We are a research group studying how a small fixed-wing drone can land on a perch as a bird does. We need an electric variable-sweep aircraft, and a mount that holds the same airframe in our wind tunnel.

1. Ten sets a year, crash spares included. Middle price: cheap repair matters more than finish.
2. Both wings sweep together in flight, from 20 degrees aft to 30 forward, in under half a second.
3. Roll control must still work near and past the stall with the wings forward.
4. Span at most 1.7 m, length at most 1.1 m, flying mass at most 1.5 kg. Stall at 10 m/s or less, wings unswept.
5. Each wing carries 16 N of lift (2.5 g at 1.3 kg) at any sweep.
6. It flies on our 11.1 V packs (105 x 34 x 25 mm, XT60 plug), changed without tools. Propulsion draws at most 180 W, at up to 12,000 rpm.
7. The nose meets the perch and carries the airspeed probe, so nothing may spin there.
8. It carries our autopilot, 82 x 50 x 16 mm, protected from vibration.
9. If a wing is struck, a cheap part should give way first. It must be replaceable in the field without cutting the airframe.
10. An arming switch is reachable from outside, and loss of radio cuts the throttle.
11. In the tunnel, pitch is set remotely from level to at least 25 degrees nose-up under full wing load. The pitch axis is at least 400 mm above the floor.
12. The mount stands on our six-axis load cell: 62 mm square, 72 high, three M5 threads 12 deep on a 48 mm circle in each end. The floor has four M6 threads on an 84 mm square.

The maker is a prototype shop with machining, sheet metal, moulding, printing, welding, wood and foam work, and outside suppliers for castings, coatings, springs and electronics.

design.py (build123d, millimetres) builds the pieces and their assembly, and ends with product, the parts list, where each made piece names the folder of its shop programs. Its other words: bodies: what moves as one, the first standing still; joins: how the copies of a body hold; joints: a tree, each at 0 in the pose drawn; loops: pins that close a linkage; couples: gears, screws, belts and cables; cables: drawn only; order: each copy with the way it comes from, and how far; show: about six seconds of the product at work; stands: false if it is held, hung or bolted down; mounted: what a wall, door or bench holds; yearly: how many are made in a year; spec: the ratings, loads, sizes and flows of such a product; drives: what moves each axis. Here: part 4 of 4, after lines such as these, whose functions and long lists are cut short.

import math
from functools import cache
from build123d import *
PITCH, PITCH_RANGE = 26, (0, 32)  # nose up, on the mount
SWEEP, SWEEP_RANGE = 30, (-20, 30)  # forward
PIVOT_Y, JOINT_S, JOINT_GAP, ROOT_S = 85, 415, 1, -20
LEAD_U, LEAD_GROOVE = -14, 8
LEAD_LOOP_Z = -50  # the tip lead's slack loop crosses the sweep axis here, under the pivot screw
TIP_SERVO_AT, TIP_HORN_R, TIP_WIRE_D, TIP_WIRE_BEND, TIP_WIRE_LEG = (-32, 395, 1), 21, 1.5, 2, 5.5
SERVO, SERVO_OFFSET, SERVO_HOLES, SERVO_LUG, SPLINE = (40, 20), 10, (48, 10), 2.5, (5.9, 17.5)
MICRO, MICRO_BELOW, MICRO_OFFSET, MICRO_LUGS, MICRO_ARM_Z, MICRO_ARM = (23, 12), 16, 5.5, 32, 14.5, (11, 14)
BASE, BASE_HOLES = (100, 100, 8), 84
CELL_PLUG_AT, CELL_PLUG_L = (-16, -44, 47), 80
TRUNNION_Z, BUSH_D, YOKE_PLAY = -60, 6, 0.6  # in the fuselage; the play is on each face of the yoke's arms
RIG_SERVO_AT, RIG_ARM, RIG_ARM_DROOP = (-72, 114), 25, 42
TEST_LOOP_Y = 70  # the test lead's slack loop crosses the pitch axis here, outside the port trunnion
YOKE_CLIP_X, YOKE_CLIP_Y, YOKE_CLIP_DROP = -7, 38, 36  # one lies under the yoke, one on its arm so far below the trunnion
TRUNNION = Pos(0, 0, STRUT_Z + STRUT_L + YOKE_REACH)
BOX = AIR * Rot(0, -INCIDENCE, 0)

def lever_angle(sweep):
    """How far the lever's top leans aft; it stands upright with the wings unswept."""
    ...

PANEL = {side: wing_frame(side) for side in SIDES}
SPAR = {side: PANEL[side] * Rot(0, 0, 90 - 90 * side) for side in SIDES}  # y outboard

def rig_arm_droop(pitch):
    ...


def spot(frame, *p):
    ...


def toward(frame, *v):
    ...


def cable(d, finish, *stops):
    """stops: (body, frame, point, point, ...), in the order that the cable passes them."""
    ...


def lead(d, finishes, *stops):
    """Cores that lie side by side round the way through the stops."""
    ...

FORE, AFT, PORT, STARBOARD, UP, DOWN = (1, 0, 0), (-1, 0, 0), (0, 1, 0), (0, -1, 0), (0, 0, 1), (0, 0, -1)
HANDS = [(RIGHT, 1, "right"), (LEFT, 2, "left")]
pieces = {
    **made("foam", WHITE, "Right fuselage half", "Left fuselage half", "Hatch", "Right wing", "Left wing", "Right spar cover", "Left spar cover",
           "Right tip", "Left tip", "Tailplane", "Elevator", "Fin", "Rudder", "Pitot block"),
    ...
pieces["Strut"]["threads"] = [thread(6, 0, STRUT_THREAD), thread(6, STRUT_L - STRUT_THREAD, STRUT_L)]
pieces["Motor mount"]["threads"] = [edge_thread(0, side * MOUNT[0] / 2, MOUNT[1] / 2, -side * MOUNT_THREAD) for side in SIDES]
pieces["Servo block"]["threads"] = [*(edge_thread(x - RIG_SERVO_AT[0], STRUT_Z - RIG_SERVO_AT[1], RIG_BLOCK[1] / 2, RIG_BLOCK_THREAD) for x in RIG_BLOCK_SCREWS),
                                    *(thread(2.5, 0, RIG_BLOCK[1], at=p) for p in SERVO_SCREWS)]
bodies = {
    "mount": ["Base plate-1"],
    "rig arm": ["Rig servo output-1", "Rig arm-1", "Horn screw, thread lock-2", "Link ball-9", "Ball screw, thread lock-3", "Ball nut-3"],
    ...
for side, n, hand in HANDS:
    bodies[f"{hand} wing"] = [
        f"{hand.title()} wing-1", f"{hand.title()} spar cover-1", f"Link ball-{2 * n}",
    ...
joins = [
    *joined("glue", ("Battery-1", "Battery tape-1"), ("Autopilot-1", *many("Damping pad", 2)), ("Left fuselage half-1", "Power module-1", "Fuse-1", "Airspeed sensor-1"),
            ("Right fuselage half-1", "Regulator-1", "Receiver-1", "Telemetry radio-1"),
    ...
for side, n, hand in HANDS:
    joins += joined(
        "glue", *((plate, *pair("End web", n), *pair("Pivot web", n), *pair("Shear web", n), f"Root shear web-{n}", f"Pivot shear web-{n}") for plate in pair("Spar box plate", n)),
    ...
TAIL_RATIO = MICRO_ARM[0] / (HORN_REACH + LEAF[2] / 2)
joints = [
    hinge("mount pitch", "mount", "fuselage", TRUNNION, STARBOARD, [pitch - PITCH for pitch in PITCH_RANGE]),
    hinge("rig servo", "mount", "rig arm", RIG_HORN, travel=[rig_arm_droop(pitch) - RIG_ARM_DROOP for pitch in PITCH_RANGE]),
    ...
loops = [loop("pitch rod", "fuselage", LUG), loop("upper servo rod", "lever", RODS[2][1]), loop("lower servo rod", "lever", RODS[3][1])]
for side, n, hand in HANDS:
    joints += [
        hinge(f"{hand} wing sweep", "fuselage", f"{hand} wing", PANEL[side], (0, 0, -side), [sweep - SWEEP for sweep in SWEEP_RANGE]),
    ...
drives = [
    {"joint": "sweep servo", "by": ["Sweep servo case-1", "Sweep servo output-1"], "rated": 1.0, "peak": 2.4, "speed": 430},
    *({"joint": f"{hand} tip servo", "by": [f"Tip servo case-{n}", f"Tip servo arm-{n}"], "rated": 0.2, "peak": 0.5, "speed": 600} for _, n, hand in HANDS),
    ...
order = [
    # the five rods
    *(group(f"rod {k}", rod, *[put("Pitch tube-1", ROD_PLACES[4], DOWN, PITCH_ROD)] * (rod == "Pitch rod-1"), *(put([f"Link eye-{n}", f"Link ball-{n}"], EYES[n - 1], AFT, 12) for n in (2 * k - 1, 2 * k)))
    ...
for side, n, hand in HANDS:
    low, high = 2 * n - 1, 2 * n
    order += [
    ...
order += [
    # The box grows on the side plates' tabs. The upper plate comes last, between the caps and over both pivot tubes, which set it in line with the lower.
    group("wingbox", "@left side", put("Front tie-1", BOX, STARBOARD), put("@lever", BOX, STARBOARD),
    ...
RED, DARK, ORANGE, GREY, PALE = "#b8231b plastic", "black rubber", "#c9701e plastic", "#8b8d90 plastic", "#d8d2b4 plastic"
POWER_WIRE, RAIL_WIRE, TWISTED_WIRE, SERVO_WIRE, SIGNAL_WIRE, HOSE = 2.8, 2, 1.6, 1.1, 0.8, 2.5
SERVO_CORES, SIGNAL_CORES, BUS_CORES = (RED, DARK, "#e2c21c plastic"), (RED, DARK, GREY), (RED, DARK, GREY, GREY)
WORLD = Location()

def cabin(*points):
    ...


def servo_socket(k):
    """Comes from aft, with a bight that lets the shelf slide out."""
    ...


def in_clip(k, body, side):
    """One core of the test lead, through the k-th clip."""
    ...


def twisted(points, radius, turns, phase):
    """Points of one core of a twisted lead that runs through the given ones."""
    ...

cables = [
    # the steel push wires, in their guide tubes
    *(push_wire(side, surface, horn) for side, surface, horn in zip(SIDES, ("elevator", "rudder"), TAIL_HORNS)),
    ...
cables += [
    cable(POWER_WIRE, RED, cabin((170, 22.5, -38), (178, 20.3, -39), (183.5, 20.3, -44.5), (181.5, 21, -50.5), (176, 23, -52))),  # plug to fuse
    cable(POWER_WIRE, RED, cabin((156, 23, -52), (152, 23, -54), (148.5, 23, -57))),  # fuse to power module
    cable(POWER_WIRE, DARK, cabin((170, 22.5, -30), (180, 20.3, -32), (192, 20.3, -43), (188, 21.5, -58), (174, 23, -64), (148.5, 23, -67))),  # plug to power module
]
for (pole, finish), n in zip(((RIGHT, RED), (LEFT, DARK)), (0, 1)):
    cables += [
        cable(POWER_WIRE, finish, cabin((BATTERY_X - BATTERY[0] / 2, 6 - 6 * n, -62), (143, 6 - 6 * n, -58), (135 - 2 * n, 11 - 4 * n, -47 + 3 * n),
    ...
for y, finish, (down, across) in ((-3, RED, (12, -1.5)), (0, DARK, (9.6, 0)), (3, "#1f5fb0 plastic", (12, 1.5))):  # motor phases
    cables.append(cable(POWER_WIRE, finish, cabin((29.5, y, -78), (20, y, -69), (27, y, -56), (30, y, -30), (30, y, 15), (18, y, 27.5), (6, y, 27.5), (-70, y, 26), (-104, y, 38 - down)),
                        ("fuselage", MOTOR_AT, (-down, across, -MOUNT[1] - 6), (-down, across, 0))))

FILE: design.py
for side, n, hand in HANDS:
    case_end = TIP_SERVO_AT[1] - MICRO_BELOW
    cables += [
        # from the tip servo along the groove, in a slack loop across the sweep axis, so that sweep bends it but doesn't draw on it, and in ahead of the wingbox
        *lead(SERVO_WIRE, SERVO_CORES, (f"{hand} wing", PANEL[side], *[(u, side * s, z) for u, s, z in (
            (-30, case_end, -2), (-26, case_end - 5, -3), (-19, case_end - 6, -3.5), (LEAD_U, case_end - 14, -5), (LEAD_U, case_end - 24, -5.5), (LEAD_U, 64, -5.5), (LEAD_U - 1.5, 48, -6), (LEAD_U - 1.8, 34, -14),
            (-16, 27, -31), (-11, 15, LEAD_LOOP_Z + 4))]),
              ("fuselage", BOX, *[(x, side * y, z) for x, y, z in ((0, PIVOT_Y, LEAD_LOOP_Z), (19, 74, LEAD_LOOP_Z + 4), (34, 60, -31), (39.5, 44, -20), (40, 33, -13))]), cabin((42, side * 17, 0)), servo_socket(2 + side)),
        *lead(SERVO_WIRE, SERVO_CORES, cabin(*[(x, side * y, z) for x, y, z in ((80, 22.5, -57), (60, 22, -58), (39, 20, -55), (35.5, 19, -42), (36, 19, -14), (41, 17, 3.5))]), servo_socket(2 + 2 * side)),  # tail servo
    ]
    # the aircraft's test lead, twisted; between its first two clips it makes a slack loop across the pitch axis, so that pitch bends it but doesn't draw on it
    finish = (ORANGE, "#5a2c14 plastic")[n - 1]
    cables += [
        cable(TWISTED_WIRE, finish, cabin((48, -14 + side, -39), (40, -15 + side, -37), (36 + side, -21, -25)), ("fuselage", BOX, (36, -29, -19.5 + side), (36, -42, -20 + side)),
              cabin((40 + side, -46, -34), (52 + side, -46.5, -70), (76 + side, -36, -100), (92 + side, -30, -117), (76, -8 + side, -121)), in_clip(0, "fuselage", side),
              cabin((33 + side, 31, -119), (31 + side, 54, -108), (32 + side, 66 + side, -85), (23, TEST_LOOP_Y + side, TRUNNION_Z - 4)),
              ("mount", TRUNNION, (0, TEST_LOOP_Y + side, 0), (YOKE_CLIP_X - 3 - side, 66 + side, -16)), in_clip(1, "mount", side),
              ("mount", WORLD, (YOKE_CLIP_X - side, 62, 378), (YOKE_CLIP_X - side, 57, 361)), in_clip(2, "mount", side),
              ("mount", WORLD, (YOKE_CLIP_X - side, 21, 355), (-4, 14 + side, 335), *twisted([(-13, 2, 295), (-26, -2, 259), (-28, -2, 217), (-22, -2, 181), (-34, -4, 154), (-40, -8, 127), (-36, -12, 100)], 0.9, 8, 90 + 90 * side),
               (-46, -16 + side, 94), (-56, -18 + side, 80), (-60, -4 + side, 30), (-85, 40 + side, 1))),
    ]
for k, finish in enumerate(SERVO_CORES):  # rig servo
    cables.append(cable(TWISTED_WIRE, finish, ("mount", WORLD, (RIG_SERVO_AT[0] + SERVO_OFFSET + SERVO[0] / 2, 44 + TWISTED_WIRE * k, RIG_SERVO_AT[1]),
                                               *twisted([(-30, 45, 112), (-6, 42, 102), (10, 40, 88), (27, 41, 80), (61, 41, 65), (100, 41, 34), (140, 41, 2)], 1, 8, 120 * k))))
cables.append(cable(7, PALE, ("mount", Pos(CELL_PLUG_AT[0] - CELL_PLUG_L, CELL_PLUG_AT[1], BASE[2]), (0, 0, CELL_PLUG_AT[2]), (-25, -5, 43), (-43, -24, 26), (-42, -50, 5), (-18, -92, -4.5))))  # load cell

SWEEP_AFT, LEVEL = math.ceil(lever_angle(SWEEP_RANGE[0]) - lever_angle(SWEEP)), math.ceil(rig_arm_droop(PITCH_RANGE[0]) - RIG_ARM_DROOP)
product = {
    "name": "Variable-sweep perching aircraft (fixed-wing drone) on its wind-tunnel mount",
    "yearly": 10,
    "pieces": pieces,
    "bodies": bodies,
    "joins": joins,
    "joints": joints,
    "loops": loops,
    "couples": [{"follows": surface, "drive": f"{surface} servo", "ratio": round(TAIL_RATIO, 4), "cable": True} for surface in ("elevator", "rudder")],
    "drives": drives,
    "cables": cables,
    "order": order,
    "mounted": ["Base plate-1"],
    "stands": False,
    "show": [
        {"move": {"sweep servo": SWEEP_AFT, "rig servo": LEVEL, "propeller": 1440}, "seconds": 1.6},
        {"move": {"right tip servo": 34, "left tip servo": -34, "rudder servo": 28, "propeller": 2160}, "seconds": 0.8},
        {"move": {"right tip servo": -34, "left tip servo": 34, "rudder servo": -28, "elevator servo": -15, "propeller": 2880}, "seconds": 1},
        {"move": {"sweep servo": 0, "rig servo": 0, "right tip servo": -34, "left tip servo": -34, "rudder servo": 0, "elevator servo": 15, "propeller": 4320}, "seconds": 1.8},
        {"move": {"right tip servo": 0, "left tip servo": 0, "elevator servo": 0, "propeller": 5040}, "seconds": 0.8},
    ],
    # The mount weighs 1600 g as drawn, of which the load cell's 700 g are an estimate.
    "spec": {"grams": 1300 + 1600, "volts": 11.1, "watts": 180, "rpm": 12000,
             "loads": [{"on": f"{hand.title()} wing-1", "newtons": 16, "way": toward(BOX, *UP), "at": spot(SPAR[side], 0, 250, 0)} for side, _, hand in HANDS]},
}
